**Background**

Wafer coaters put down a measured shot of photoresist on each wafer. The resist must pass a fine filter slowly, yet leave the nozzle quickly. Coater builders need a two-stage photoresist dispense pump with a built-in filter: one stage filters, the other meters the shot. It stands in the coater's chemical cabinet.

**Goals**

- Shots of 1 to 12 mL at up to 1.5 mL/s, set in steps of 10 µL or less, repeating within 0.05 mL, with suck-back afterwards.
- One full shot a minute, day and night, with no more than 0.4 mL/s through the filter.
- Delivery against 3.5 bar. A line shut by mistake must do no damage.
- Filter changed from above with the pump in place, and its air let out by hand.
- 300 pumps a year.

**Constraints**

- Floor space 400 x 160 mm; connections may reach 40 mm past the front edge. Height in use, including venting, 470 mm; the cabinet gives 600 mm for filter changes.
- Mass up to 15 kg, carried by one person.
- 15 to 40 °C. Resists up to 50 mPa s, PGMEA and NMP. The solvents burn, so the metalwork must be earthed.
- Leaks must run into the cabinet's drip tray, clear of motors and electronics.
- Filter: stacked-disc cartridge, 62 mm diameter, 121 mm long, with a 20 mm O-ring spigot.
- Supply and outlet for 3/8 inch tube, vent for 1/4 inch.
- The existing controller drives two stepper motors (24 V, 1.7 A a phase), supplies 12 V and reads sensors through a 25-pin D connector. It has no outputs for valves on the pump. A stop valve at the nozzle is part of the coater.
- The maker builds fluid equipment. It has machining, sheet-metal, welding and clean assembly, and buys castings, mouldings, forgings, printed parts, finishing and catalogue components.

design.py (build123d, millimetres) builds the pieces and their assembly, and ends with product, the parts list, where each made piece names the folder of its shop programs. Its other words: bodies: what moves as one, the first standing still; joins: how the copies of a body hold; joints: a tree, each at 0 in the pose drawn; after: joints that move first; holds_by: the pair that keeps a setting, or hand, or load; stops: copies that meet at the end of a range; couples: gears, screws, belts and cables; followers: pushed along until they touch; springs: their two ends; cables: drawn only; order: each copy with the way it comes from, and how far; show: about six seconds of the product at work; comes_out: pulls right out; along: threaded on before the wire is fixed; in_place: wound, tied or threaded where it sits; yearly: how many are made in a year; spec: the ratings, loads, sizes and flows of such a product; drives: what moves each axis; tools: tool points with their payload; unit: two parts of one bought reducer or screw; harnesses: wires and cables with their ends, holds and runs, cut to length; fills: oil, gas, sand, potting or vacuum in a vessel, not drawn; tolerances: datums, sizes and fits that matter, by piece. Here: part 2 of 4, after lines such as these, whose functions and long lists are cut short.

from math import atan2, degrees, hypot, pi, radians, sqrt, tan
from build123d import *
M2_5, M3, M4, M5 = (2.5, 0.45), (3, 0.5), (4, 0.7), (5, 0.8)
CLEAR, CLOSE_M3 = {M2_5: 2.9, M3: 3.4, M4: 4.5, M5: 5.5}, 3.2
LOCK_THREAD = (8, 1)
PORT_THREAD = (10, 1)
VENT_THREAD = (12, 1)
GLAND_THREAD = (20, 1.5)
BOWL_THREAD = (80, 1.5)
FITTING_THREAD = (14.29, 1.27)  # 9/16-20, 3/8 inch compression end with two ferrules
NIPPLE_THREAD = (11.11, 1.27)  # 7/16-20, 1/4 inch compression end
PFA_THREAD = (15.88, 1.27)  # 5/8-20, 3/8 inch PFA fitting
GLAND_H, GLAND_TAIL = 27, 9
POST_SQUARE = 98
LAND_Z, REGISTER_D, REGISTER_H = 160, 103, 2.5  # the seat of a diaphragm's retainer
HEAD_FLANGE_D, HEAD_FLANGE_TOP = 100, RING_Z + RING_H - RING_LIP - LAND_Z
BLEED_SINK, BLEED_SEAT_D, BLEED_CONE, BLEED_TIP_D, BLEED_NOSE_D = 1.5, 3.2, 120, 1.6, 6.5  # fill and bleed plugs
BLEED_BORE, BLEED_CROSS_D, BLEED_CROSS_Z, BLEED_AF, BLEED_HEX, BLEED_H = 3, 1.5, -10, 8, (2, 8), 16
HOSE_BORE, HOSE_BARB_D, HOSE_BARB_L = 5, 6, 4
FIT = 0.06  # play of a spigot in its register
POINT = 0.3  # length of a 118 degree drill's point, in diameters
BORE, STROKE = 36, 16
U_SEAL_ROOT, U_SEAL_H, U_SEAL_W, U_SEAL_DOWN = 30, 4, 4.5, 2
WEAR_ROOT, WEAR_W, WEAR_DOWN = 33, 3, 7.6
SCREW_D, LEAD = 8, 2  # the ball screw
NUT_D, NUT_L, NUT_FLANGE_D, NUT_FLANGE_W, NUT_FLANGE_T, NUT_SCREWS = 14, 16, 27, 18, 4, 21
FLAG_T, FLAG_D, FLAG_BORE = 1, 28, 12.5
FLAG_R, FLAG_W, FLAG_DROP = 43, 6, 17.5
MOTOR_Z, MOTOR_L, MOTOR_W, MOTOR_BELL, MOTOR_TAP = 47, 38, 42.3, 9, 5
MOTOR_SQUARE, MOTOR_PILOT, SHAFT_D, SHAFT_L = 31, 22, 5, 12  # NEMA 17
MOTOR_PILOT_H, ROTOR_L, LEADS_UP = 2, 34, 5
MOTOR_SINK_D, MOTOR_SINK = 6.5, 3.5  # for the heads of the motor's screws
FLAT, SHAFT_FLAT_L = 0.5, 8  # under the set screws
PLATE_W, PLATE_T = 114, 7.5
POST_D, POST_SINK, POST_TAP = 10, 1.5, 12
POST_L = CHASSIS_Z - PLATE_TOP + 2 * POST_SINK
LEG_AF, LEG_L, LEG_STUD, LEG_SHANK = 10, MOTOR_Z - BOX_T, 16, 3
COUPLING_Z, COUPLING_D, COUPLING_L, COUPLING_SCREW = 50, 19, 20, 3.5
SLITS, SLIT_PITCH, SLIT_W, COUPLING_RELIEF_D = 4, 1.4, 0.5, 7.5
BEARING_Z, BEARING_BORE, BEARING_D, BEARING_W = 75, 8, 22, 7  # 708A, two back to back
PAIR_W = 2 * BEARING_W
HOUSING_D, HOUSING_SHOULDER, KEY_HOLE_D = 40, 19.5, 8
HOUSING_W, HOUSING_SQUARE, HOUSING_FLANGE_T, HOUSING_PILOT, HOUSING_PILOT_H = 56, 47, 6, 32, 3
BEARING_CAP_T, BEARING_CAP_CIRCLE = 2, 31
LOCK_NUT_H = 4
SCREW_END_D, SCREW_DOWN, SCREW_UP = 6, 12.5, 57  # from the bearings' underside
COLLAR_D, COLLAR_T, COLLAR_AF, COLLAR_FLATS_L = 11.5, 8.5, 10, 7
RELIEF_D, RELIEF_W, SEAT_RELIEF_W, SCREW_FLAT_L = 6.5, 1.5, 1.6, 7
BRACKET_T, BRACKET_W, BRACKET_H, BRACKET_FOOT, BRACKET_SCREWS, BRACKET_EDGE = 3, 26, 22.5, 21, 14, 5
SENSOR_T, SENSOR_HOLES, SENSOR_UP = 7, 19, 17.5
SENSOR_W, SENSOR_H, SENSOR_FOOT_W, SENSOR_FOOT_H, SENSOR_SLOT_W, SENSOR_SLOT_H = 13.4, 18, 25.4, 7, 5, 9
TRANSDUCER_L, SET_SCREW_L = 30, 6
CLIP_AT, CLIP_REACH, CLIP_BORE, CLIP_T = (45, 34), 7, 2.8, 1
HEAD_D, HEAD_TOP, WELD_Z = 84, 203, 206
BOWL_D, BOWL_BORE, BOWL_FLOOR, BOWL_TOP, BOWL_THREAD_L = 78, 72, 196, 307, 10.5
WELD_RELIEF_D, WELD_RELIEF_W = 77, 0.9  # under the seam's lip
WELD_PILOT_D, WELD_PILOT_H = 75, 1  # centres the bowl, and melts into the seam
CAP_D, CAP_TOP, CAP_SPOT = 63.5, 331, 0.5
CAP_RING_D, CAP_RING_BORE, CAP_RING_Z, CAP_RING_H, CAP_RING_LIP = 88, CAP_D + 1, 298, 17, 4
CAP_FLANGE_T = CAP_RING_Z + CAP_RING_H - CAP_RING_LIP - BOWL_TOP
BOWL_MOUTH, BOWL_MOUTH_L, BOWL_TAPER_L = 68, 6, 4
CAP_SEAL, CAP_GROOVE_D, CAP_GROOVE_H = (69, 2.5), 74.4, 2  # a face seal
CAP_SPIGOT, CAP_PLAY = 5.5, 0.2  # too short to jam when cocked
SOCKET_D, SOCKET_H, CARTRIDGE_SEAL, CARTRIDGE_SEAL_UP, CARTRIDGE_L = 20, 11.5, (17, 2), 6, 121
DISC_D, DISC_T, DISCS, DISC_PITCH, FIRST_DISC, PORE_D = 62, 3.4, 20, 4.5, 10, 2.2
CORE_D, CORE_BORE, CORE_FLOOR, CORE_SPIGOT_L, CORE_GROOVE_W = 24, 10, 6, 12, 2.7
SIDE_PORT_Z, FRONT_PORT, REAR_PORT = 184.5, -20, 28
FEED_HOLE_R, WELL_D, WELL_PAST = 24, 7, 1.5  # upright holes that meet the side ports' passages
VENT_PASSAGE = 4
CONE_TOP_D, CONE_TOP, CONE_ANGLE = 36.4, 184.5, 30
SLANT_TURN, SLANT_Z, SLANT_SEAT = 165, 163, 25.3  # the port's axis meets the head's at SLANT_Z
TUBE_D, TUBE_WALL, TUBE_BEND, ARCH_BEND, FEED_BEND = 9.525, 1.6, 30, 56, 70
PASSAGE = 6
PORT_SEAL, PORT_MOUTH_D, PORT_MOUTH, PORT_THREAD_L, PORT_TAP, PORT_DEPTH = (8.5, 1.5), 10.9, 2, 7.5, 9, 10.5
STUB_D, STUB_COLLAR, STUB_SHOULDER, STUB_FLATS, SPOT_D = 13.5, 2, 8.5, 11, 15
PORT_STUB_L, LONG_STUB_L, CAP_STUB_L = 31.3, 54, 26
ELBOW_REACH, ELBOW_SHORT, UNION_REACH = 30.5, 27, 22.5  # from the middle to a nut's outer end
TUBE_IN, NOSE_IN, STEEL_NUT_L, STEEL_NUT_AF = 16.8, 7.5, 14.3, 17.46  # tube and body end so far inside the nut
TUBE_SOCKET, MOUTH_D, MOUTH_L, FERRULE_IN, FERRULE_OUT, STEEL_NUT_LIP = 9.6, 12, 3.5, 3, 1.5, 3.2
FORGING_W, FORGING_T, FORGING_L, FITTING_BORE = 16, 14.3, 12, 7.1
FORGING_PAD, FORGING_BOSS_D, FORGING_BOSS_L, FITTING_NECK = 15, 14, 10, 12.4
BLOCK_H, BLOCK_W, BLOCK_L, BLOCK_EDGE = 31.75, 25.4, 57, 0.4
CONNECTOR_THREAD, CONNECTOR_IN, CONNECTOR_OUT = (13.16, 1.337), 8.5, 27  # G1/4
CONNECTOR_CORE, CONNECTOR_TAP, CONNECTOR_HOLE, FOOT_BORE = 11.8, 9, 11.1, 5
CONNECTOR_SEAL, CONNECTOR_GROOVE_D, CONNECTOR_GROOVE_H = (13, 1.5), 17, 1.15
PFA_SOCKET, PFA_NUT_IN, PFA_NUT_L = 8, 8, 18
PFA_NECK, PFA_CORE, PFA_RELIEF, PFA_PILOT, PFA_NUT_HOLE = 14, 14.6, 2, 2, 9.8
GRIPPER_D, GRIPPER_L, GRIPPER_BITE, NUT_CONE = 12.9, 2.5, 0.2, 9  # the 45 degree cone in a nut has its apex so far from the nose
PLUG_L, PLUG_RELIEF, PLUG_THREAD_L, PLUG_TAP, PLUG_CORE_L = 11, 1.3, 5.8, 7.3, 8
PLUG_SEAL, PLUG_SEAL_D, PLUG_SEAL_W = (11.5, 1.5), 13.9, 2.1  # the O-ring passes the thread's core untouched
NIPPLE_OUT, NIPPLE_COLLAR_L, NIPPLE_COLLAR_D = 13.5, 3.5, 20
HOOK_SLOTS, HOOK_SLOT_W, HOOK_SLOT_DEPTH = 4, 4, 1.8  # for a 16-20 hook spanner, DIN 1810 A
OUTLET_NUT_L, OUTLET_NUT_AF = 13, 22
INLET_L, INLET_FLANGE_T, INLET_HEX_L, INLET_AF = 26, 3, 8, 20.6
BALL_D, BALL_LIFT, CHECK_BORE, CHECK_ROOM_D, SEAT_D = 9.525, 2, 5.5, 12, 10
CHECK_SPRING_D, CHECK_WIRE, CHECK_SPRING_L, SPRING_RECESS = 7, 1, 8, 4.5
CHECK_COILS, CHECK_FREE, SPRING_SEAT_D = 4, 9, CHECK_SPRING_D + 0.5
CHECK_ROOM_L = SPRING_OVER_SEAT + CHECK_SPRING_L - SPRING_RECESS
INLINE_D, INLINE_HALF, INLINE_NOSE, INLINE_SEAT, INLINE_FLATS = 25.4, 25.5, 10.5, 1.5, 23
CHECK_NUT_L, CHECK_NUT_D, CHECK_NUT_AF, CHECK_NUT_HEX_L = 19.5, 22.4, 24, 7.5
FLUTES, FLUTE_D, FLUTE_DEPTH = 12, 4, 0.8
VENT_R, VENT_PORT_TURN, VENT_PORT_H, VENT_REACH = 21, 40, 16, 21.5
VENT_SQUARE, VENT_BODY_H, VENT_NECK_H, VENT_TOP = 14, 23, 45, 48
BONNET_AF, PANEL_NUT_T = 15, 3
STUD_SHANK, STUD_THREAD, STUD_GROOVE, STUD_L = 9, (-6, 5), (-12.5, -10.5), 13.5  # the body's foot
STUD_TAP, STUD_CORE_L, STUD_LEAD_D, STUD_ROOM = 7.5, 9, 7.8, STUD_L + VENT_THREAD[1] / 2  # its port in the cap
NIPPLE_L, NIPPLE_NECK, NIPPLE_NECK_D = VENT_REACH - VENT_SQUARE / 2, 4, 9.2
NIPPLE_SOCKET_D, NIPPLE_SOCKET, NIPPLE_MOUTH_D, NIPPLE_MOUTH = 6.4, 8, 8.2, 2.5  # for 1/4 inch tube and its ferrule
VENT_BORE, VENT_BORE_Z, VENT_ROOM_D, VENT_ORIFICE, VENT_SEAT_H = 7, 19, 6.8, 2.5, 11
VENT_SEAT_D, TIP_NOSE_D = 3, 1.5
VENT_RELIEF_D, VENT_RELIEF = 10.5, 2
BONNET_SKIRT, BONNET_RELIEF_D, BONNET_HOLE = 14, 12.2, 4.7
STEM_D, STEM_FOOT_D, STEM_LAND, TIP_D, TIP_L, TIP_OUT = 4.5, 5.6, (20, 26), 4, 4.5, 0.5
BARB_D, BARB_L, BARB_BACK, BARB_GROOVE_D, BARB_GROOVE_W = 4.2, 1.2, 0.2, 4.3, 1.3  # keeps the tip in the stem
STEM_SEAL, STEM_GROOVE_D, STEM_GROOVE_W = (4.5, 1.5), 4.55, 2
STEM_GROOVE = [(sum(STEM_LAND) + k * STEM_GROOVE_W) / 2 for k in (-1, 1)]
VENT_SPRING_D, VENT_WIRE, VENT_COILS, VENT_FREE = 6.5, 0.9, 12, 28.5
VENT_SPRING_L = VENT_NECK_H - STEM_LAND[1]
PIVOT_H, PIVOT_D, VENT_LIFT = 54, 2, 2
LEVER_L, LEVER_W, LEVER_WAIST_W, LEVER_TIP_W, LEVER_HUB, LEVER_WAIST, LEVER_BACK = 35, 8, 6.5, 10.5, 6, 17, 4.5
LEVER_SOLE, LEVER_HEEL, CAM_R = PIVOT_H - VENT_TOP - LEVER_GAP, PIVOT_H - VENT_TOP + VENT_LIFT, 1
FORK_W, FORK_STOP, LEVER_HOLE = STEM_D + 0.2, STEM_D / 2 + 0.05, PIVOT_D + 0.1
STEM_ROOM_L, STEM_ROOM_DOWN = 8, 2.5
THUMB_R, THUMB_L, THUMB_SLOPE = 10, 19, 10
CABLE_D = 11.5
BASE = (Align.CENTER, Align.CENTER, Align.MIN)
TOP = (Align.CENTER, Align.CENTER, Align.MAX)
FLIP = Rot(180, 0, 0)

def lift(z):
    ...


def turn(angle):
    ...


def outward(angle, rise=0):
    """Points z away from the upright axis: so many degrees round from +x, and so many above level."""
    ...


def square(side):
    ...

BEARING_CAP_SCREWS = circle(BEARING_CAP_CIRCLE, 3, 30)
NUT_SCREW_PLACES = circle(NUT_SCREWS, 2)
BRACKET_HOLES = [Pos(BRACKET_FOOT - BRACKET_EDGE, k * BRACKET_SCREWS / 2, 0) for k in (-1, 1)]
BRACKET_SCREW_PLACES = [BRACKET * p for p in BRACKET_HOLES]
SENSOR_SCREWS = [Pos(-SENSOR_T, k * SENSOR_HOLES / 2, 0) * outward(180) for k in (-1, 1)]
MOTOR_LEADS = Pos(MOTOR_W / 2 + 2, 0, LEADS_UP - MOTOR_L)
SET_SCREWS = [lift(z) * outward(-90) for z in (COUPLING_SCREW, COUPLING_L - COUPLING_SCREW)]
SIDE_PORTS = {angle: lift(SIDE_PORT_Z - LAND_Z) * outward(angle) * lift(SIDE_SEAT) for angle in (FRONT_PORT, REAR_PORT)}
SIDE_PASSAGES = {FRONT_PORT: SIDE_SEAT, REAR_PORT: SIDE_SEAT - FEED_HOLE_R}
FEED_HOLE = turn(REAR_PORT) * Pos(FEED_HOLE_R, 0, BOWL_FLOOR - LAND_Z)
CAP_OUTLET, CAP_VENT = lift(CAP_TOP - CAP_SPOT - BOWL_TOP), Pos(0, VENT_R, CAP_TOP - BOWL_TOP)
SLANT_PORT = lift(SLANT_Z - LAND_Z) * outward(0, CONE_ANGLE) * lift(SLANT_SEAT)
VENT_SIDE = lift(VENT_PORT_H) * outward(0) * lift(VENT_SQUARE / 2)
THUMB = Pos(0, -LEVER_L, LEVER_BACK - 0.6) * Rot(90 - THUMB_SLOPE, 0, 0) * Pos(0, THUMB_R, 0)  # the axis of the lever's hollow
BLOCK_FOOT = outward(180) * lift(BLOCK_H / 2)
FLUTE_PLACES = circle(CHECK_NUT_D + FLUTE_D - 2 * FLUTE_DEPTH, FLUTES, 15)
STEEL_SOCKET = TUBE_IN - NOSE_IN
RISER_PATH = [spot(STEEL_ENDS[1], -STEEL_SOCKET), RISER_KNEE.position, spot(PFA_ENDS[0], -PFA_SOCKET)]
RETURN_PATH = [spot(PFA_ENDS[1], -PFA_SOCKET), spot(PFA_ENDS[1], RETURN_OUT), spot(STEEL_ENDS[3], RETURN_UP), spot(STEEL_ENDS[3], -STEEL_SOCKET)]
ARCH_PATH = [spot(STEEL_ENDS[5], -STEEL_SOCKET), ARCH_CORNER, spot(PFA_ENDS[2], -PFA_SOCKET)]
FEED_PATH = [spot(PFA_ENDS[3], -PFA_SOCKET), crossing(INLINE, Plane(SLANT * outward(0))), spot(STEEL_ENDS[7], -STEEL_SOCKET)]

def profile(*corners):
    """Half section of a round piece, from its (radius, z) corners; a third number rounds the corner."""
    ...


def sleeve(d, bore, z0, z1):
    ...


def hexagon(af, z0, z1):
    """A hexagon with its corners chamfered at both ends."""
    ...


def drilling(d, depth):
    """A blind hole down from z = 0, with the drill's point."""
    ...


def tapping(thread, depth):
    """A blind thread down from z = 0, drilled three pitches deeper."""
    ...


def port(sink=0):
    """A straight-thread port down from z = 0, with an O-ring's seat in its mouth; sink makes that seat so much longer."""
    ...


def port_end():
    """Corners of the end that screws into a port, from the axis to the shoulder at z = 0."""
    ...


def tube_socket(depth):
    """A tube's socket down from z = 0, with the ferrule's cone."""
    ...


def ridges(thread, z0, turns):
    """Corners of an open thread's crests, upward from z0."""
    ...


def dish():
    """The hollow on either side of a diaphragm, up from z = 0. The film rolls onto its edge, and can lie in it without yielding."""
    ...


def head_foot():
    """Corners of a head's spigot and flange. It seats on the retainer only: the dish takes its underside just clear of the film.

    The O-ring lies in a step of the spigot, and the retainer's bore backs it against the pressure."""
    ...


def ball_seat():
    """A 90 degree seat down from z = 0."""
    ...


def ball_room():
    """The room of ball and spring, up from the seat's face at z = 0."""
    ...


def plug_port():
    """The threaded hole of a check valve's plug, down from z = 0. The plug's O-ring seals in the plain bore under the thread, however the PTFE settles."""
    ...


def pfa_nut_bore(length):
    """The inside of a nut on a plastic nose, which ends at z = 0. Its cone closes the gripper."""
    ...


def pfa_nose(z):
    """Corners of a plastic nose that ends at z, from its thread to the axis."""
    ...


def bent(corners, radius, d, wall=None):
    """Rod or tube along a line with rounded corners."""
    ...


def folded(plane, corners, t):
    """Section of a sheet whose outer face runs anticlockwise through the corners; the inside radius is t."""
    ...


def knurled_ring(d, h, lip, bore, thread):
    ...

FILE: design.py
def make_bearing_cap():
    with BuildPart() as part:
        Cylinder(HOUSING_D / 2, BEARING_CAP_T, align=BASE)
        Hole(HOUSING_SHOULDER / 2)
        with Locations(*BEARING_CAP_SCREWS):
            Hole(CLEAR[M3] / 2)
    return part.part


def make_motor_plate():
    with BuildPart() as part:
        with BuildSketch():
            RectangleRounded(PLATE_W, PLATE_W, 7)
        extrude(amount=PLATE_T)
        with Locations(lift(PLATE_T)):
            CounterBoreHole(MOTOR_PILOT / 2, HOUSING_PILOT / 2, HOUSING_PILOT_H + 0.5)
        with Locations(*[lift(PLATE_T) * p for p in square(MOTOR_SQUARE)]):
            CounterBoreHole(CLEAR[M3] / 2, MOTOR_SINK_D / 2, MOTOR_SINK)
        with Locations(*square(HOUSING_SQUARE)):
            Hole(CLEAR[M4] / 2)
        with Locations(*[lift(PLATE_T) * p for p in square(POST_SQUARE)]):
            CounterBoreHole(CLEAR[M5] / 2, POST_D / 2, POST_SINK)
        with Locations(*BRACKET_SCREW_PLACES, CLIP_AT):
            Hole(M3[0] / 2)
    return part.part


def make_post():
    r = POST_D / 2 - FIT
    end = [(0, 0), (r - 0.4, 0), (r, 0.4), (r, 2 * POST_SINK - 0.5), (POST_D / 2, 2 * POST_SINK)]
    with BuildPart() as part:
        revolve(profile(*end, *[(x, POST_L - z) for x, z in end[::-1]]), Axis.Z)
        with Locations(FLIP, lift(POST_L)):
            add(tapping(M5, POST_TAP), mode=Mode.SUBTRACT)
    return part.part


def make_leg():
    """Its stud holds the motor plate to an outer post. The chassis stands on four of them, in the box with its screws out or on the bench."""
    r = M5[0] / 2
    with BuildPart() as part:
        add(hexagon(LEG_AF, -LEG_L, 0))
        revolve(profile((0, 0), (r, 0), (r, LEG_STUD - 0.6), (r - 0.6, LEG_STUD), (0, LEG_STUD)), Axis.Z)
    return part.part


def make_home_flag():
    y = FLAG_R + FLAG_T / 2
    with BuildPart() as part:
        Cylinder(FLAG_D / 2, FLAG_T, align=BASE)
        extrude(folded(Plane.YZ, [(y, FLAG_T - FLAG_DROP), (y, FLAG_T), (0, FLAG_T)], FLAG_T), FLAG_W / 2, both=True)
        Hole(FLAG_BORE / 2)
        with Locations(*NUT_SCREW_PLACES):
            Hole(CLEAR[M3] / 2)
    return part.part


def make_sensor_bracket():
    with BuildPart() as part:
        extrude(folded(Plane.XZ, [(0, BRACKET_H), (0, 0), (BRACKET_FOOT, 0)], BRACKET_T), BRACKET_W / 2, both=True)
        with Locations(*BRACKET_HOLES):
            Hole(CLEAR[M3] / 2)
        with Locations(*[lift(SENSOR_UP) * p for p in SENSOR_SCREWS]):
            Hole(M3[0] / 2)
    return part.part


def fill_plug_blank():
    """As turned; z = 0 is the port's mouth."""
    r, root, land, nose, tip, neck = PORT_THREAD[0] / 2, PORT_SEAL[0] / 2, PORT_MOUTH_D / 2 - FIT, BLEED_NOSE_D / 2, BLEED_TIP_D / 2, HOSE_BORE / 2
    floor, first, last = (-BLEED_SINK - depth for depth in (PORT_DEPTH, PORT_THREAD_L, PORT_MOUTH))
    point, cone = (floor + (across - BLEED_SEAT_D / 2) / tan(radians(BLEED_CONE / 2)) for across in (tip, nose))
    with BuildPart() as part:
        revolve(profile((0, point), (tip, point), (nose, cone), (nose, first), (root, first), (r, first + r - root), (r, last), (root, last), (root, -BLEED_SINK),
                        (land, -BLEED_SINK), (land, BLEED_HEX[1] - 0.8), (BLEED_AF / 2 - 0.2, BLEED_HEX[1]), (neck, BLEED_HEX[1]), (neck, BLEED_H - HOSE_BARB_L),
                        (HOSE_BARB_D / 2, BLEED_H - HOSE_BARB_L), (HOSE_BARB_D / 2, BLEED_H - HOSE_BARB_L + 0.5), (neck - 0.2, BLEED_H), (0, BLEED_H)), Axis.Z)
        with Locations(lift(BLEED_H)):
            add(drilling(BLEED_BORE, BLEED_H - BLEED_CROSS_Z), mode=Mode.SUBTRACT)
    return part.part


def make_fill_plug():
    """A bleed screw. Its cone shuts the port while the hose is still on its barb, and its O-ring keeps air out of the thread for the first turn."""
    with BuildPart() as part:
        add(fill_plug_blank())
        with BuildSketch(Plane.XY.offset(BLEED_HEX[0])):
            Circle(PORT_MOUTH_D)
            RegularPolygon(BLEED_AF / 2, 6, major_radius=False, mode=Mode.SUBTRACT)
        extrude(amount=BLEED_H, mode=Mode.SUBTRACT)
        with Locations(lift(BLEED_CROSS_Z) * outward(0)):
            Hole(BLEED_CROSS_D / 2)
    return part.part


# Heads and filter

def make_filter_head():
    """z = 0 lies on the lower body."""
    r, wall, relief, bore, pilot = HEAD_D / 2, BOWL_D / 2, WELD_RELIEF_D / 2, BOWL_BORE / 2, WELD_PILOT_D / 2 - FIT
    top, lip, floor, ports = (z - LAND_Z for z in (HEAD_TOP, WELD_Z, BOWL_FLOOR, SIDE_PORT_Z))
    with BuildPart() as part:
        revolve(profile(*head_foot(), (r, HEAD_FLANGE_TOP), (r, top - 0.5), (r - 0.5, top),
                        (relief, top), (relief, top + WELD_RELIEF_W), (wall, top + WELD_RELIEF_W), (wall, lip - 0.6), (wall - 0.6, lip),
                        (pilot, lip), (pilot, lip + WELD_PILOT_H), (bore, lip + WELD_PILOT_H), (bore, floor + 3), (bore - 3, floor), (0, floor)), Axis.Z)
        add(dish(), mode=Mode.SUBTRACT)
        for angle, place in SIDE_PORTS.items():
            with Locations(place):
                Cylinder(SPOT_D / 2, 2, align=BASE, mode=Mode.SUBTRACT)
                add(port(), mode=Mode.SUBTRACT)
                add(drilling(PASSAGE, SIDE_PASSAGES[angle]), mode=Mode.SUBTRACT)
        with Locations(FLIP):  # from the chamber to the front port
            add(drilling(WELL_D, ports + WELL_PAST), mode=Mode.SUBTRACT)
        with Locations(FEED_HOLE):  # from the rear port to the bowl
            add(drilling(WELL_D, floor - ports + WELL_PAST), mode=Mode.SUBTRACT)
    return part.part


def make_filter_bowl():
    r, bore, crest, pilot, h = BOWL_D / 2, BOWL_BORE / 2, BOWL_THREAD[0] / 2, WELD_PILOT_D / 2, BOWL_TOP - WELD_Z
    groove, mouth = CAP_GROOVE_D / 2, BOWL_MOUTH / 2
    with BuildPart() as part:
        revolve(profile((bore, WELD_PILOT_H), (pilot, WELD_PILOT_H), (pilot, 0), (r - 0.6, 0), (r, 0.6), (r, h - BOWL_THREAD_L - 1),
                        (crest, h - BOWL_THREAD_L), (crest, h - 1), (crest - 1, h), (groove, h), (groove, h - CAP_GROOVE_H),
                        (mouth, h - CAP_GROOVE_H), (mouth, h - BOWL_MOUTH_L), (bore, h - BOWL_MOUTH_L - BOWL_TAPER_L)), Axis.Z)
    return part.part


def make_filter_cap():
    """z = 0 lies on the bowl. It seals with its face, so that it lifts off freely once the ring is undone. The tapered roof leads air to the vent."""
    r, top, spigot, flange = CAP_D / 2, CAP_TOP - BOWL_TOP, (BOWL_MOUTH - CAP_PLAY) / 2, BOWL_D / 2
    with BuildPart() as part:
        revolve(profile(
            (0, SOCKET_H), (SOCKET_D / 2, SOCKET_H), (SOCKET_D / 2, 1.5), (SOCKET_D / 2 + 0.7, 0), (VENT_R + 3, 0), (spigot - 1.5, -CAP_SPIGOT),
            (spigot - 0.5, -CAP_SPIGOT), (spigot, 1 - CAP_SPIGOT), (spigot, 0),
            (flange - 0.3, 0), (flange, 0.3), (flange, CAP_FLANGE_T - 0.3), (flange - 0.3, CAP_FLANGE_T), (r, CAP_FLANGE_T), (r, top - 0.5), (r - 0.5, top), (0, top)), Axis.Z)
        with Locations(CAP_OUTLET):
            Cylinder(SPOT_D / 2, CAP_SPOT, align=BASE, mode=Mode.SUBTRACT)
            add(port(), mode=Mode.SUBTRACT)
            Hole(PASSAGE / 2, top)
        with Locations(CAP_VENT):  # the vent's O-ring seals in the plain bore under the thread
            Hole(VENT_THREAD[0] / 2, STUD_TAP)
            Hole((VENT_THREAD[0] - VENT_THREAD[1]) / 2, STUD_CORE_L)
            CounterBoreHole(VENT_PASSAGE / 2, VENT_ROOM_D / 2, STUD_ROOM, top)
            with Locations(lift(-STUD_CORE_L)):
                CounterSinkHole(VENT_BORE / 2, STUD_LEAD_D / 2, STUD_L - STUD_CORE_L, 60)
    return part.part


def make_cap_ring():
    return knurled_ring(CAP_RING_D, CAP_RING_H, CAP_RING_LIP, CAP_RING_BORE, BOWL_THREAD)


def make_dispense_head():
    top = CONE_TOP - LAND_Z
    foot = CONE_TOP_D / 2 + (top - HEAD_FLANGE_TOP) * tan(radians(CONE_ANGLE))
    with BuildPart() as part:
        revolve(profile(*head_foot(), (foot, HEAD_FLANGE_TOP), (CONE_TOP_D / 2, top), (0, top)), Axis.Z)
        add(dish(), mode=Mode.SUBTRACT)
        with Locations(lift(top)):
            add(port(), mode=Mode.SUBTRACT)
            Hole(PASSAGE / 2)
        with Locations(SLANT_PORT):
            Cylinder(SPOT_D / 2, 3, align=BASE, mode=Mode.SUBTRACT)
            add(port(), mode=Mode.SUBTRACT)
            Cylinder(PASSAGE / 2, SLANT_SEAT, align=TOP, mode=Mode.SUBTRACT)
    return part.part


def stub(length):
    """A 3/8 inch tube end that screws into a port; z = 0 is its shoulder."""
    r, tube = STUB_D / 2, TUBE_D / 2
    with BuildPart() as part:
        revolve(profile(*port_end(), (r, 0), (r, STUB_SHOULDER - 0.6), (r - 0.6, STUB_SHOULDER), (tube, STUB_SHOULDER),
                        (tube, length - 0.4), (tube - 0.4, length), (0, length)), Axis.Z)
        Hole(PASSAGE / 2)
        with Locations(lift(STUB_COLLAR)), GridLocations(0, STUB_FLATS + 4, 1, 2):
            Box(STUB_D, 4, STUB_SHOULDER, align=BASE, mode=Mode.SUBTRACT)
    return part.part


def make_port_stub():
    return stub(PORT_STUB_L)


def make_long_stub():
    return stub(LONG_STUB_L)


def make_cap_stub():
    return stub(CAP_STUB_L)


# Tubes and check valves

def tube(path, radius):
    return bent([p - path[0] for p in path], radius, TUBE_D, TUBE_WALL)


def make_riser_tube():
    return tube(RISER_PATH, TUBE_BEND)


def make_return_tube():
    return tube(RETURN_PATH, TUBE_BEND)


def make_filtrate_tube():
    return tube(ARCH_PATH, ARCH_BEND)


def make_feed_tube():
    return tube(FEED_PATH, FEED_BEND)


def make_valve_block():
    """Two ball checks in line, with the pump's port between them."""
    floor = BLOCK_L / 2 - PLUG_L
    with BuildPart() as part:
        Box(BLOCK_H, BLOCK_W, BLOCK_L)
        chamfer(part.edges().filter_by(Axis.X, reverse=True), BLOCK_EDGE)
        Hole(CHECK_BORE / 2)
        with Locations(lift(BLOCK_L / 2), FLIP * lift(BLOCK_L / 2)):
            add(plug_port(), mode=Mode.SUBTRACT)
        with Locations(lift(-floor)):
            add(ball_room(), mode=Mode.SUBTRACT)
        with Locations(lift(floor - CHECK_ROOM_L)):
            Cylinder(CHECK_ROOM_D / 2, CHECK_ROOM_L, align=BASE, mode=Mode.SUBTRACT)
            add(ball_seat(), mode=Mode.SUBTRACT)
        with Locations(BLOCK_FOOT):
            Hole(CONNECTOR_THREAD[0] / 2, CONNECTOR_TAP)
            Hole(CONNECTOR_CORE / 2, CONNECTOR_HOLE)
            Hole(FOOT_BORE / 2, BLOCK_H / 2)
    return part.part


def plug_end():
    """Corners of a check valve's plug, from its face at z = 0 over the O-ring's seat up to the shoulder that stops it."""
    r, neck, root, land = PFA_THREAD[0] / 2, PFA_NECK / 2, PLUG_SEAL[0] / 2, PLUG_SEAL_D / 2 - 0.1
    first, last = PLUG_L - PLUG_THREAD_L, PLUG_L - PLUG_RELIEF
    return [(0, 0), (root, 0), (root, PLUG_SEAL_W), (land, PLUG_SEAL_W), (land, first - 0.5), (r, first + 0.6), (r, last), (neck, last), (neck, PLUG_L)]


def pfa_neck(z):
    """Corners of the relief between a shoulder at z and a nose's thread."""
    return [(PFA_NECK / 2, z), (PFA_NECK / 2, z + PFA_RELIEF), (PFA_THREAD[0] / 2, z + PFA_RELIEF)]


def make_inlet_seat():
    """The supply's 3/8 inch PFA fitting, with the inlet ball's seat at z = 0."""
    flange, end = PLUG_L + INLET_FLANGE_T, PLUG_L + INLET_L
    with BuildPart() as part:
        revolve(profile(*plug_end(), (BLOCK_W / 2, PLUG_L), (BLOCK_W / 2, flange), (PFA_NECK / 2, flange), *pfa_neck(flange + INLET_HEX_L), *pfa_nose(end)), Axis.Z)
        add(hexagon(INLET_AF, PLUG_L + 1, flange + INLET_HEX_L))
        Hole(CHECK_BORE / 2)
        with Locations(FLIP):
            add(ball_seat(), mode=Mode.SUBTRACT)
        with Locations(lift(end)):
            add(tube_socket(PFA_SOCKET), mode=Mode.SUBTRACT)
    return part.part

def make_outlet_nipple():
    """Its collar seats on the block. A hook spanner, 3 thick, holds it while the tube's nut is turned, so that the PTFE thread takes no torque.

    The nut has more than a turn left to take up. Both are PEEK: steel would be cut off from earth here, and in PFA
    the slots would yield, since at 1 N m the spanner presses on one with 20 MPa."""
    r, shoulder, end = NIPPLE_COLLAR_D / 2, PLUG_L + NIPPLE_COLLAR_L, PLUG_L + NIPPLE_OUT
    with BuildPart() as part:
        revolve(profile(*plug_end(), (r - 0.3, PLUG_L), (r, PLUG_L + 0.3), (r, shoulder - 0.3), (r - 0.3, shoulder), *pfa_neck(shoulder), *pfa_nose(end)), Axis.Z)
        with PolarLocations(r, HOOK_SLOTS):
            Box(2 * HOOK_SLOT_DEPTH, HOOK_SLOT_W, end, align=BASE, mode=Mode.SUBTRACT)
        Hole(CHECK_BORE / 2)
        with Locations(FLIP):
            Hole(SPRING_SEAT_D / 2, SPRING_RECESS)
        with Locations(lift(end)):
            add(tube_socket(PFA_SOCKET), mode=Mode.SUBTRACT)
    return part.part


def make_outlet_nut():
    with BuildPart() as part:
        add(hexagon(OUTLET_NUT_AF, -PFA_NUT_IN, OUTLET_NUT_L - PFA_NUT_IN))
        add(pfa_nut_bore(OUTLET_NUT_L), mode=Mode.SUBTRACT)
    return part.part


def inline_barrel(z0, end):
    """Corners of half of the in-line valve, from its joint at z0 to the nose."""
    r, z1 = INLINE_D / 2, end - INLINE_NOSE
    return [(r - 0.5, z0), (r, z0 + 0.5), (r, z1 - 1), (r - 1, z1), *pfa_neck(z1), *pfa_nose(end)]


def make_check_seat():
    """The upper half of the in-line valve, with the seat at z = 0."""
    end = INLINE_HALF + INLINE_SEAT
    with BuildPart() as part:
        revolve(profile(*plug_end(), *inline_barrel(PLUG_L, end)), Axis.Z)
        Box(2 * INLINE_D, INLINE_FLATS, 2 * end, mode=Mode.INTERSECT)
        Hole(CHECK_BORE / 2)
        with Locations(FLIP):
            add(ball_seat(), mode=Mode.SUBTRACT)
        with Locations(lift(end)):
            add(tube_socket(PFA_SOCKET), mode=Mode.SUBTRACT)
    return part.part


def make_check_body():
    """The lower half, with the ball's room above z = 0."""
    end = INLINE_HALF - INLINE_SEAT
    with BuildPart() as part:
        revolve(profile((0, -PLUG_L), *inline_barrel(-PLUG_L, end)), Axis.Z)
        Box(2 * INLINE_D, INLINE_FLATS, 2 * end, mode=Mode.INTERSECT)
        Hole(CHECK_BORE / 2)
        add(ball_room(), mode=Mode.SUBTRACT)
        with Locations(FLIP * lift(PLUG_L)):
            add(plug_port(), mode=Mode.SUBTRACT)
        with Locations(lift(end)):
            add(tube_socket(PFA_SOCKET), mode=Mode.SUBTRACT)
    return part.part


def make_check_nut():
    r, waist, top = CHECK_NUT_D / 2, CHECK_NUT_HEX_L - PFA_NUT_IN, CHECK_NUT_L - PFA_NUT_IN
    with BuildPart() as part:
        revolve(profile((0, waist), (r, waist), (r, top - 1), (r - 1, top), (0, top)), Axis.Z)
        with Locations(*[lift(waist) * p for p in FLUTE_PLACES]):  # finger flutes
            Cylinder(FLUTE_D / 2, top - waist, align=BASE, mode=Mode.SUBTRACT)
        add(hexagon(CHECK_NUT_AF, -PFA_NUT_IN, waist))
        add(pfa_nut_bore(CHECK_NUT_L), mode=Mode.SUBTRACT)
    return part.part


def make_check_spring():
    """PEEK, as steel would be cut off from earth in a plastic valve. Two of its four coils work; the end ones lie flat."""
    return sleeve(CHECK_SPRING_D, CHECK_SPRING_D - 2 * CHECK_WIRE, 0, CHECK_SPRING_L)


# Vent valve

def vent_column():
    """The upright of the valve's body, with its stud, its seat and the stem's bore. The stud has the stem's O-ring."""
    corner, neck, root = VENT_SQUARE / sqrt(2) + 0.1, VENT_THREAD[0] / 2, VENT_RELIEF_D / 2
    land, groove, (low, high), first = VENT_BORE / 2 - FIT, STEM_GROOVE_D / 2, STUD_GROOVE, STUD_THREAD[0]
    stud = [(0, -STUD_L), (land - 0.3, -STUD_L), (land, 0.6 - STUD_L), (land, low), (groove, low), (groove, high), (land, high),
            (land, first), (root, first), (neck, first + neck - root), (neck, STUD_SHANK)]
    with BuildPart() as part:
        revolve(profile(*stud, (corner, STUD_SHANK + 1), (corner, VENT_BODY_H - 0.8), (STUB_D / 2, VENT_BODY_H), (root, VENT_BODY_H),
                        (root, VENT_BODY_H + VENT_RELIEF), (neck, VENT_BODY_H + VENT_RELIEF), (neck, VENT_NECK_H - neck + root), (root, VENT_NECK_H), (0, VENT_NECK_H)), Axis.Z)
        Box(VENT_SQUARE, VENT_SQUARE, 2 * VENT_NECK_H, mode=Mode.INTERSECT)
        Hole(VENT_ORIFICE / 2)
        with Locations(lift(VENT_NECK_H)):
            Hole(VENT_ROOM_D / 2, VENT_NECK_H - VENT_SEAT_H)
            CounterSinkHole(VENT_BORE / 2, VENT_BORE / 2 + 0.5, VENT_NECK_H - VENT_BORE_Z, 60)
            add(drilling(VENT_SEAT_D, VENT_NECK_H - VENT_SEAT_H), mode=Mode.SUBTRACT)
    return part.part


def vent_nipple():
    """A 1/4 inch compression end, from the body's side at z = 0."""
    r, neck, socket, bore, floor = NIPPLE_THREAD[0] / 2, NIPPLE_NECK_D / 2, NIPPLE_SOCKET_D / 2, VENT_PASSAGE / 2, NIPPLE_L - NIPPLE_SOCKET
    with BuildPart() as part:
        revolve(profile((bore, 0), (neck, 0), (neck, NIPPLE_NECK), (r, NIPPLE_NECK), (r, NIPPLE_L - 1), (neck, NIPPLE_L),
                        (NIPPLE_MOUTH_D / 2, NIPPLE_L), (socket, NIPPLE_L - NIPPLE_MOUTH), (socket, floor), (bore, floor)), Axis.Z)
    return part.part


def make_vent_body():
    """An angle valve's body in one piece; z = 0 is the cap's top. It is screwed home, backed off by less than a turn until the nipple points its way, and locked by its nut."""
    with BuildPart() as part:
        add(vent_column())
        with Locations(VENT_SIDE):
            add(vent_nipple())
            Hole(VENT_PASSAGE / 2, VENT_SQUARE / 2)
    return part.part


def make_vent_bonnet():
    """z = 0 lies on the body's neck."""
    with BuildPart() as part:
        add(hexagon(BONNET_AF, -BONNET_SKIRT, VENT_TOP - VENT_NECK_H))
        Cylinder(VENT_THREAD[0] / 2, BONNET_SKIRT, align=TOP, mode=Mode.SUBTRACT)
        Cylinder(BONNET_RELIEF_D / 2, VENT_RELIEF, align=TOP, mode=Mode.SUBTRACT)
        Hole(BONNET_HOLE / 2)
    return part.part


def make_vent_stem():  # cold-drawn bar, proof stress 400 or more
    """z = 0 is level with the cap's top while the valve is shut."""
    r, land, groove, foot, top = STEM_D / 2, VENT_BORE / 2 - FIT, STEM_GROOVE_D / 2, VENT_SEAT_H + TIP_OUT, PIVOT_H + 2.5
    low, high = STEM_GROOVE
    with BuildPart() as part:
        revolve(profile((0, VENT_SEAT_H + TIP_L), (TIP_D / 2, VENT_SEAT_H + TIP_L), (TIP_D / 2, foot), (STEM_FOOT_D / 2, foot), (STEM_FOOT_D / 2, STEM_LAND[0]),
                        (land, STEM_LAND[0]), (land, low), (groove, low), (groove, high), (land, high), (land, STEM_LAND[1]),
                        (r, STEM_LAND[1]), (r, top - 0.5), (r - 0.2, top), (0, top)), Axis.Z)
        with Locations(lift(VENT_SEAT_H + TIP_L)):
            Cylinder(BARB_GROOVE_D / 2, BARB_GROOVE_W, align=TOP, mode=Mode.SUBTRACT)
        with Locations(lift(PIVOT_H) * outward(0)):
            Hole(PIVOT_D / 2)
    return part.part


def make_vent_tip():  # pressed into the stem
    """Its cone lies on the narrow seat, whose outer edge is at z = 0."""
    d = TIP_D + 0.06
    nose, shoulder = (POINT * (across - VENT_SEAT_D) for across in (TIP_NOSE_D, d))
    with BuildPart() as part:
        revolve(profile((0, nose), (TIP_NOSE_D / 2, nose), (d / 2, shoulder), (d / 2, TIP_L - BARB_L), (BARB_D / 2, TIP_L - BARB_L + BARB_BACK),
                        (TIP_D / 2 - 0.2, TIP_L), (0, TIP_L)), Axis.Z)
    return part.part


def make_vent_spring():
    return sleeve(VENT_SPRING_D, VENT_SPRING_D - 2 * VENT_WIRE, 0, VENT_SPRING_L)


def lever_side():
    """The lever as seen along its pivot: each corner with its radius, from the cam's nose round by the back."""
    sole, heel, back = LEVER_SOLE, LEVER_HEEL, LEVER_BACK
    corners = [(heel, -sole, CAM_R), (heel, back, 2), (-5, back, 3), (-11, 1.5, 6.5), (-LEVER_L, back + 0.5, 0), (-LEVER_L, back - 2.5, 0), (-10, -3.6, 6.5), (-5, -sole, 3)]
    with BuildSketch(Plane.YZ) as side:
        Polygon(*[corner[:2] for corner in corners], align=None)
        for y, z, radius in corners:
            if radius:
                fillet(side.vertices().sort_by_distance((y, z))[0], radius)
    return side.sketch


def lever_flank(side):
    """The arc of a flank, from the hub through the waist to the tip."""
    return Edge.make_three_point_arc(*[(side * w / 2, -y) for w, y in ((LEVER_W, LEVER_HUB), (LEVER_WAIST_W, LEVER_WAIST), (LEVER_TIP_W, LEVER_L))])


def stem_room():
    """Where the stem's end swings in the lever."""
    with BuildSketch(Plane.XY.offset(-STEM_ROOM_DOWN)) as room:
        SlotOverall(STEM_ROOM_L, FORK_W, rotation=90)
    return room.sketch


def make_vent_lever():
    """The pivot is the x axis. Raised, the lever stands on its heel, past centre, and holds the stem up."""
    with BuildPart() as part:
        extrude(lever_side(), LEVER_TIP_W, both=True)
        with BuildSketch():
            with BuildLine():
                flank = add(lever_flank(1)).edge()
                Polyline((0, LEVER_HEEL), (LEVER_W / 2, LEVER_HEEL), flank @ 0)
                Line(flank @ 1, (0, -LEVER_L))
                mirror(about=Plane.YZ)
            make_face()
        extrude(amount=LEVER_HEEL, both=True, mode=Mode.INTERSECT)
        with BuildSketch(Plane(THUMB * Plane.YZ.location)):  # the thumb's hollow
            SlotCenterToCenter(2 * THUMB_L, 2 * THUMB_R, rotation=90)
            split(bisect_by=Plane.YZ)
        revolve(axis=THUMB.z_axis, mode=Mode.SUBTRACT)
        with BuildSketch(Plane.XY.offset(FORK_STOP)), Locations((0, LEVER_HEEL)):  # the fork's end and floor stop on the stem
            SlotCenterToCenter(2 * LEVER_HEEL, FORK_W, rotation=90)
        extrude(amount=-FORK_STOP - LEVER_SOLE, mode=Mode.SUBTRACT)
        extrude(stem_room(), STEM_ROOM_DOWN + LEVER_BACK, mode=Mode.SUBTRACT)
        with Locations(outward(0)):
            Hole(LEVER_HOLE / 2)
    return part.part


# Bought parts

def make_motor():
    """z = 0 is the mounting face. The stator lies between two end bells, and the leads leave the rear one along x."""
    with BuildPart() as part:
        for top, length, corner in ((0, MOTOR_L, 6), (0, MOTOR_BELL, 4), (MOTOR_BELL - MOTOR_L, MOTOR_BELL, 4)):
            with BuildSketch(Plane.XY.offset(top)) as outline:
                Rectangle(MOTOR_W, MOTOR_W)
                chamfer(outline.vertices(), corner)
            extrude(amount=-length)
        with Locations(MOTOR_LEADS):
            Box(4, 12, 6, align=(Align.MAX, Align.CENTER, Align.CENTER))
        Cylinder(MOTOR_PILOT / 2 - 0.02, MOTOR_PILOT_H, align=BASE)
        Hole(SHAFT_D / 2 + 0.02, ROTOR_L)
        with Locations(*square(MOTOR_SQUARE)):
            Hole(M3[0] / 2, MOTOR_TAP)
    return part.part


def make_motor_shaft():
    with BuildPart() as part:
        with Locations(lift(SHAFT_L)):
            Cylinder(SHAFT_D / 2, SHAFT_L + ROTOR_L - 0.1, align=TOP)
        with Locations((0, -SHAFT_D / 2, SHAFT_L)):
            Box(SHAFT_D, 2 * FLAT, SHAFT_FLAT_L, align=TOP, mode=Mode.SUBTRACT)
    return part.part


def make_coupling():
    """The slit middle is relieved, so that it bends clear of both shafts."""
    with BuildPart() as part:
        Cylinder(COUPLING_D / 2, COUPLING_L, align=BASE)
        with Locations(lift(COUPLING_L)):
            CounterBoreHole(SHAFT_D / 2 + 0.01, SCREW_END_D / 2 + 0.01, COUPLING_L / 2)
        with Locations(lift(COUPLING_L / 2)):
            Cylinder(COUPLING_RELIEF_D / 2, SLITS * SLIT_PITCH, mode=Mode.SUBTRACT)
            with Locations(*[lift(SLIT_PITCH * (k - (SLITS - 1) / 2)) * turn(90 * k) * Pos(COUPLING_D / 2 - 2, 0, 0) for k in range(SLITS)]):
                Box(COUPLING_D, COUPLING_D + 1, SLIT_W, mode=Mode.SUBTRACT)
        with Locations(*SET_SCREWS):
            Cylinder(M4[0] / 2, COUPLING_D, align=BASE, mode=Mode.SUBTRACT)
    return part.part


def make_ball_screw():
    """z = 0 is the bearings' underside."""
    r, root, end, seat, crest, collar = SCREW_D / 2, RELIEF_D / 2, SCREW_END_D / 2, BEARING_BORE / 2, LOCK_THREAD[0] / 2, PAIR_W + COLLAR_T
    with BuildPart() as part:
        revolve(profile(
            (0, -SCREW_DOWN), (end - 0.5, -SCREW_DOWN), (end, 0.5 - SCREW_DOWN), (end, -LOCK_NUT_H - 0.3), (root, -LOCK_NUT_H - 0.3), (crest, 0.45 - LOCK_NUT_H),
            (crest, 0), (root, 0), (root, SEAT_RELIEF_W), (seat, SEAT_RELIEF_W), (seat, PAIR_W),
            (COLLAR_D / 2, PAIR_W), (COLLAR_D / 2, collar), (root, collar), (root, collar + RELIEF_W), (r, collar + RELIEF_W),
            (r, SCREW_UP - 0.75), (root, SCREW_UP), (0, SCREW_UP)), Axis.Z)
        with Locations((0, -end, -SCREW_DOWN)):
            Box(SCREW_END_D, 2 * FLAT, SCREW_FLAT_L, align=BASE, mode=Mode.SUBTRACT)
        with Locations(lift(collar)), GridLocations(0, COLLAR_AF + 2, 1, 2):  # a spanner holds it here, over the bearing cap, against the lock nut
            Box(COLLAR_D, 2, COLLAR_FLATS_L, align=TOP, mode=Mode.SUBTRACT)
    return part.part


def make_ball_nut():
    """z = 0 lies on the piston's end. Oversize balls preload it, so that it has no backlash; it stays on its screw."""
    with BuildPart() as part:
        with BuildSketch():
            Circle(NUT_FLANGE_D / 2)
            Rectangle(NUT_FLANGE_D, NUT_FLANGE_W, mode=Mode.INTERSECT)
        extrude(amount=-NUT_FLANGE_T)
        Cylinder(NUT_D / 2 - 0.01, NUT_L - NUT_FLANGE_T, align=BASE)
        chamfer(part.edges().sort_by(Axis.Z)[-1], 0.5)
        Hole(SCREW_D / 2 + 0.05)
        with Locations(*NUT_SCREW_PLACES):
            Hole(CLEAR[M3] / 2)
    return part.part


def make_bearing_inner():
    return sleeve(12.5, BEARING_BORE, 0, BEARING_W)


def make_bearing_outer():
    return sleeve(BEARING_D, 13.1, 0, BEARING_W)


def make_piston_seal():
    """A U-cup, open toward the oil. Its lips are loaded, so that it lets no air in on the suction stroke."""
    r0, r1, h = U_SEAL_ROOT / 2, BORE / 2, U_SEAL_H
    with BuildPart() as part:
        revolve(profile((r0, 0), (r1 - 0.1, 0), (r1 + 0.35, h - 0.8), (r1 - 0.1, h), (r1 - 0.8, h), (r1 - 1.2, 1.8), (r0 + 1.2, 1.8), (r0 + 0.8, h), (r0, h)), Axis.Z)
    return part.part


def make_wear_ring():
    with BuildPart() as part:
        add(sleeve(BORE - FIT, WEAR_ROOT, 0, WEAR_W))
        Box(BORE, 1, 3 * WEAR_W, align=(Align.MIN, Align.CENTER, Align.CENTER), mode=Mode.SUBTRACT)
    return part.part


def make_home_sensor():
    """Its back is x = 0, its holes lie at z = 0, and its beam crosses the slot along y."""
    back = (Align.MAX, Align.CENTER, Align.MIN)
    with BuildPart() as part:
        with Locations(lift(-SENSOR_FOOT_H / 2)):
            Box(SENSOR_T, SENSOR_FOOT_W, SENSOR_FOOT_H, align=back)
            Box(SENSOR_T, SENSOR_W, SENSOR_H, align=back)
            with Locations(lift(SENSOR_H - SENSOR_SLOT_H)):
                Box(SENSOR_T, SENSOR_SLOT_W, SENSOR_SLOT_H, align=back, mode=Mode.SUBTRACT)
        with Locations(*SENSOR_SCREWS):
            Hole(CLOSE_M3 / 2)
    return part.part


def make_pressure_transducer():
    with BuildPart() as part:
        revolve(profile(*port_end(), (STUB_D / 2, 0), (STUB_D / 2, TRANSDUCER_L - 4), (3, TRANSDUCER_L - 3), (3, TRANSDUCER_L), (0, TRANSDUCER_L)), Axis.Z)
        add(hexagon(14, 6, 12))
    return part.part


def make_filter_cartridge():
    """Membrane discs stacked on a core; z = 0 stands on the bowl's floor."""
    top = CARTRIDGE_L
    low, high = (BOWL_TOP - BOWL_FLOOR + CARTRIDGE_SEAL_UP + k * CORE_GROOVE_W / 2 for k in (-1, 1))
    r, groove, core, bore, shoulder = SOCKET_D / 2 - 0.1, CARTRIDGE_SEAL[0] / 2 - 0.1, CORE_D / 2, CORE_BORE / 2, top - CORE_SPIGOT_L
    discs = [lift(FIRST_DISC + k * DISC_PITCH) for k in range(DISCS)]
    with BuildPart() as part:
        revolve(profile((0, 0), (core, 0), (core, shoulder), (r, shoulder), (r, low), (groove, low), (groove, high), (r, high),
                        (r, top - 1), (r - 0.6, top), (bore, top), (bore, CORE_FLOOR), (0, CORE_FLOOR)), Axis.Z)
        with Locations(*discs):
            Cylinder(DISC_D / 2, DISC_T)
        with Locations(*[disc * outward(90 * k) for k, disc in enumerate(discs)]):
            Cylinder(PORE_D / 2, DISC_D + 2, mode=Mode.SUBTRACT)
    return part.part


def fitting_leg(root, reach, bare=False):
    """A 3/8 inch compression end along z, from root; reach is over its nut."""
    r, neck, end = FITTING_THREAD[0] / 2, FITTING_NECK / 2, reach - NOSE_IN
    flank = ridges(FITTING_THREAD, end - 6 * FITTING_THREAD[1], 6) if bare else [(neck, end - 8.5), (r, end - 7.8), (r, end - 0.7)]
    with BuildPart() as part:
        revolve(profile((0, root), (neck, root), *flank, (neck, end), (0, end)), Axis.Z)
    return part.part


def angle_forging(corner, edge):
    """An elbow's body with a flat for the spanner on each side; corner and edge are its radius round the back and its bevel."""
    half = FORGING_W / 2
    with BuildPart() as part:
        with BuildSketch(Plane.XZ) as side:
            Polygon((-half, -half), (FORGING_L, -half), (FORGING_L, half), (half, half), (half, FORGING_L), (-half, FORGING_L), align=None)
            fillet(side.vertices().sort_by_distance((-half, -half))[0], corner)
            fillet(side.vertices().sort_by_distance((half, half))[0], 1)
        extrude(amount=FORGING_T / 2, both=True)
        chamfer([e for f in part.faces().filter_by(Plane.XZ) for e in f.edges() if max(e.center().X, e.center().Z) < FORGING_L - 0.1], edge)
        fillet(part.edges().filter_by(lambda e: e.bounding_box().size.Y < 0.1 and abs(e.center().Y) < FORGING_T / 2 - 1), edge)
    return part.part


def square_forging():
    """An elbow's body with a square pad for the spanner and two round legs."""
    r = FORGING_BOSS_D / 2
    with BuildPart() as part:
        with BuildSketch(Plane.XZ):
            RectangleRounded(FORGING_PAD, FORGING_PAD, 3.5)
        extrude(amount=FORGING_T / 2, both=True)
        fillet([e for f in part.faces().filter_by(Plane.XZ) for e in f.edges()], 1.5)
        for leg in (Plane.XY, Plane.YZ):
            with BuildSketch(leg):
                Circle(r)
            extrude(amount=FORGING_BOSS_L)
            fillet(part.edges().sort_by(leg.location.z_axis)[-1], 0.4)
    return part.part


def elbow(forging, reach, bare=False):
    legs = [(Pos(), reach, False), (outward(0), ELBOW_REACH, bare)]
    with BuildPart() as part:
        add(forging)
        for leg, length, shown in legs:
            add(leg * fitting_leg(FORGING_BOSS_L - 0.5, length, shown))
        for leg, length, _ in legs:
            with Locations(leg * lift(length - NOSE_IN)):
                add(tube_socket(STEEL_SOCKET), mode=Mode.SUBTRACT)
                Cylinder(FITTING_BORE / 2, length - NOSE_IN - 1, align=TOP, mode=Mode.SUBTRACT)
        Sphere(FITTING_BORE / 2 + 0.4, rotation=(30, 40, 0), mode=Mode.SUBTRACT)
    return part.part


def make_side_elbow():
    return elbow(square_forging(), ELBOW_SHORT)


def make_cap_elbow():
    return elbow(angle_forging(7, 3.5), ELBOW_REACH)


def make_outlet_elbow():
    return elbow(angle_forging(5, 3.5), ELBOW_REACH, bare=True)


def make_union():
    with BuildPart() as part:
        add(hexagon(15.9, -3.5, 3.5))
        with Locations(Pos(), FLIP):
            add(fitting_leg(3, UNION_REACH))
            with Locations(lift(UNION_REACH - NOSE_IN)):
                add(tube_socket(STEEL_SOCKET), mode=Mode.SUBTRACT)
        Hole(FITTING_BORE / 2)
    return part.part


def make_tube_nut():
    """z = 0 is the fitting's nose, as for the ferrules."""
    mouth = NOSE_IN - STEEL_NUT_L
    with BuildPart() as part:
        add(hexagon(STEEL_NUT_AF, mouth, NOSE_IN - 3))
        revolve(profile((0, 0), (8.3, 0), (8.3, NOSE_IN - 0.5), (7.8, NOSE_IN), (0, NOSE_IN)), Axis.Z)
        Hole(9.7 / 2)
        with Locations(lift(mouth)):
            Cylinder(FITTING_THREAD[0] / 2, STEEL_NUT_L - STEEL_NUT_LIP, align=BASE, mode=Mode.SUBTRACT)
    return part.part


def make_front_ferrule():
    """The nut wedges it 0.1 into the fitting's cone, which closes it on the tube; it seals on both."""
    slope = (MOUTH_D - TUBE_SOCKET) / 2 / MOUTH_L
    mouth, bore = MOUTH_D / 2 + 0.1 * slope, TUBE_D / 2 - 0.03
    with BuildPart() as part:
        revolve(profile((bore, -FERRULE_IN), (mouth - FERRULE_IN * slope, -FERRULE_IN), (mouth + FERRULE_OUT * slope, FERRULE_OUT), (bore, FERRULE_OUT)), Axis.Z)
    return part.part


def make_back_ferrule():
    return sleeve(12.6, TUBE_D, FERRULE_OUT, NOSE_IN - STEEL_NUT_LIP)


def make_pfa_ferrule():
    return make_front_ferrule()


def make_tube_gripper():
    """A split ring behind the ferrule. The nut's cone closes it, and its two teeth sink into the tube: they hold 160 N, against 61 N at a stall."""
    r, bore, top, pitch = GRIPPER_D / 2, TUBE_D / 2, FERRULE_OUT + GRIPPER_L, GRIPPER_L / 3
    teeth = [(bore - bite, top - k * pitch) for k in (1, 2) for bite in (GRIPPER_BITE, 0)]
    with BuildPart() as part:
        revolve(profile((bore, FERRULE_OUT), (r, FERRULE_OUT), (r, NUT_CONE - r), (NUT_CONE - top, top), (bore, top), *teeth), Axis.Z)
        Box(GRIPPER_D, 0.6, 4 * top, align=(Align.MIN, Align.CENTER, Align.CENTER), mode=Mode.SUBTRACT)
    return part.part


def make_pfa_connector():
    """z = 0 is the block's underside, where its collar seats round an O-ring."""
    r, neck, groove = CONNECTOR_THREAD[0] / 2, CONNECTOR_SEAL[0] / 2, CONNECTOR_GROOVE_D / 2
    with BuildPart() as part:
        revolve(profile((0, -CONNECTOR_IN), (r - 1, -CONNECTOR_IN), (r, 1 - CONNECTOR_IN), (r, 0), (neck, 0), (neck, CONNECTOR_GROOVE_H), (groove, CONNECTOR_GROOVE_H),
                        (groove, 0), (groove + 1.2, 0), (groove + 1.2, 2.5), (PFA_THREAD[0] / 2, 2.5), *pfa_nose(CONNECTOR_OUT)), Axis.Z)
        add(hexagon(17.5, 2, 16))
        Hole(PASSAGE / 2)
        with Locations(lift(CONNECTOR_OUT)):
            add(tube_socket(PFA_SOCKET), mode=Mode.SUBTRACT)
    return part.part


def make_pfa_nut():
    top = PFA_NUT_L - PFA_NUT_IN
    with BuildPart() as part:
        add(hexagon(20.6, -PFA_NUT_IN, top - 3))
        revolve(profile((0, 0), (10, 0), (10, top - 2.5), (8, top), (0, top)), Axis.Z)
        add(pfa_nut_bore(PFA_NUT_L), mode=Mode.SUBTRACT)
    return part.part


def make_check_ball():
    with BuildPart() as part:
        Sphere(BALL_D / 2)
    return part.part


def make_cable_gland():
    with BuildPart() as part:
        revolve(profile((0, -GLAND_TAIL), (GLAND_THREAD[0] / 2, -GLAND_TAIL), (GLAND_THREAD[0] / 2, 1), (9.3, 1), (9.3, 12), (10.6, 12), (10.6, GLAND_H), (0, GLAND_H)), Axis.Z)
        fillet(part.edges().sort_by(Axis.Z)[-1], 4)
        add(hexagon(24, 0, 6.5))
        add(hexagon(22, 8.5, 20))
        Hole(CABLE_D / 2)
    return part.part
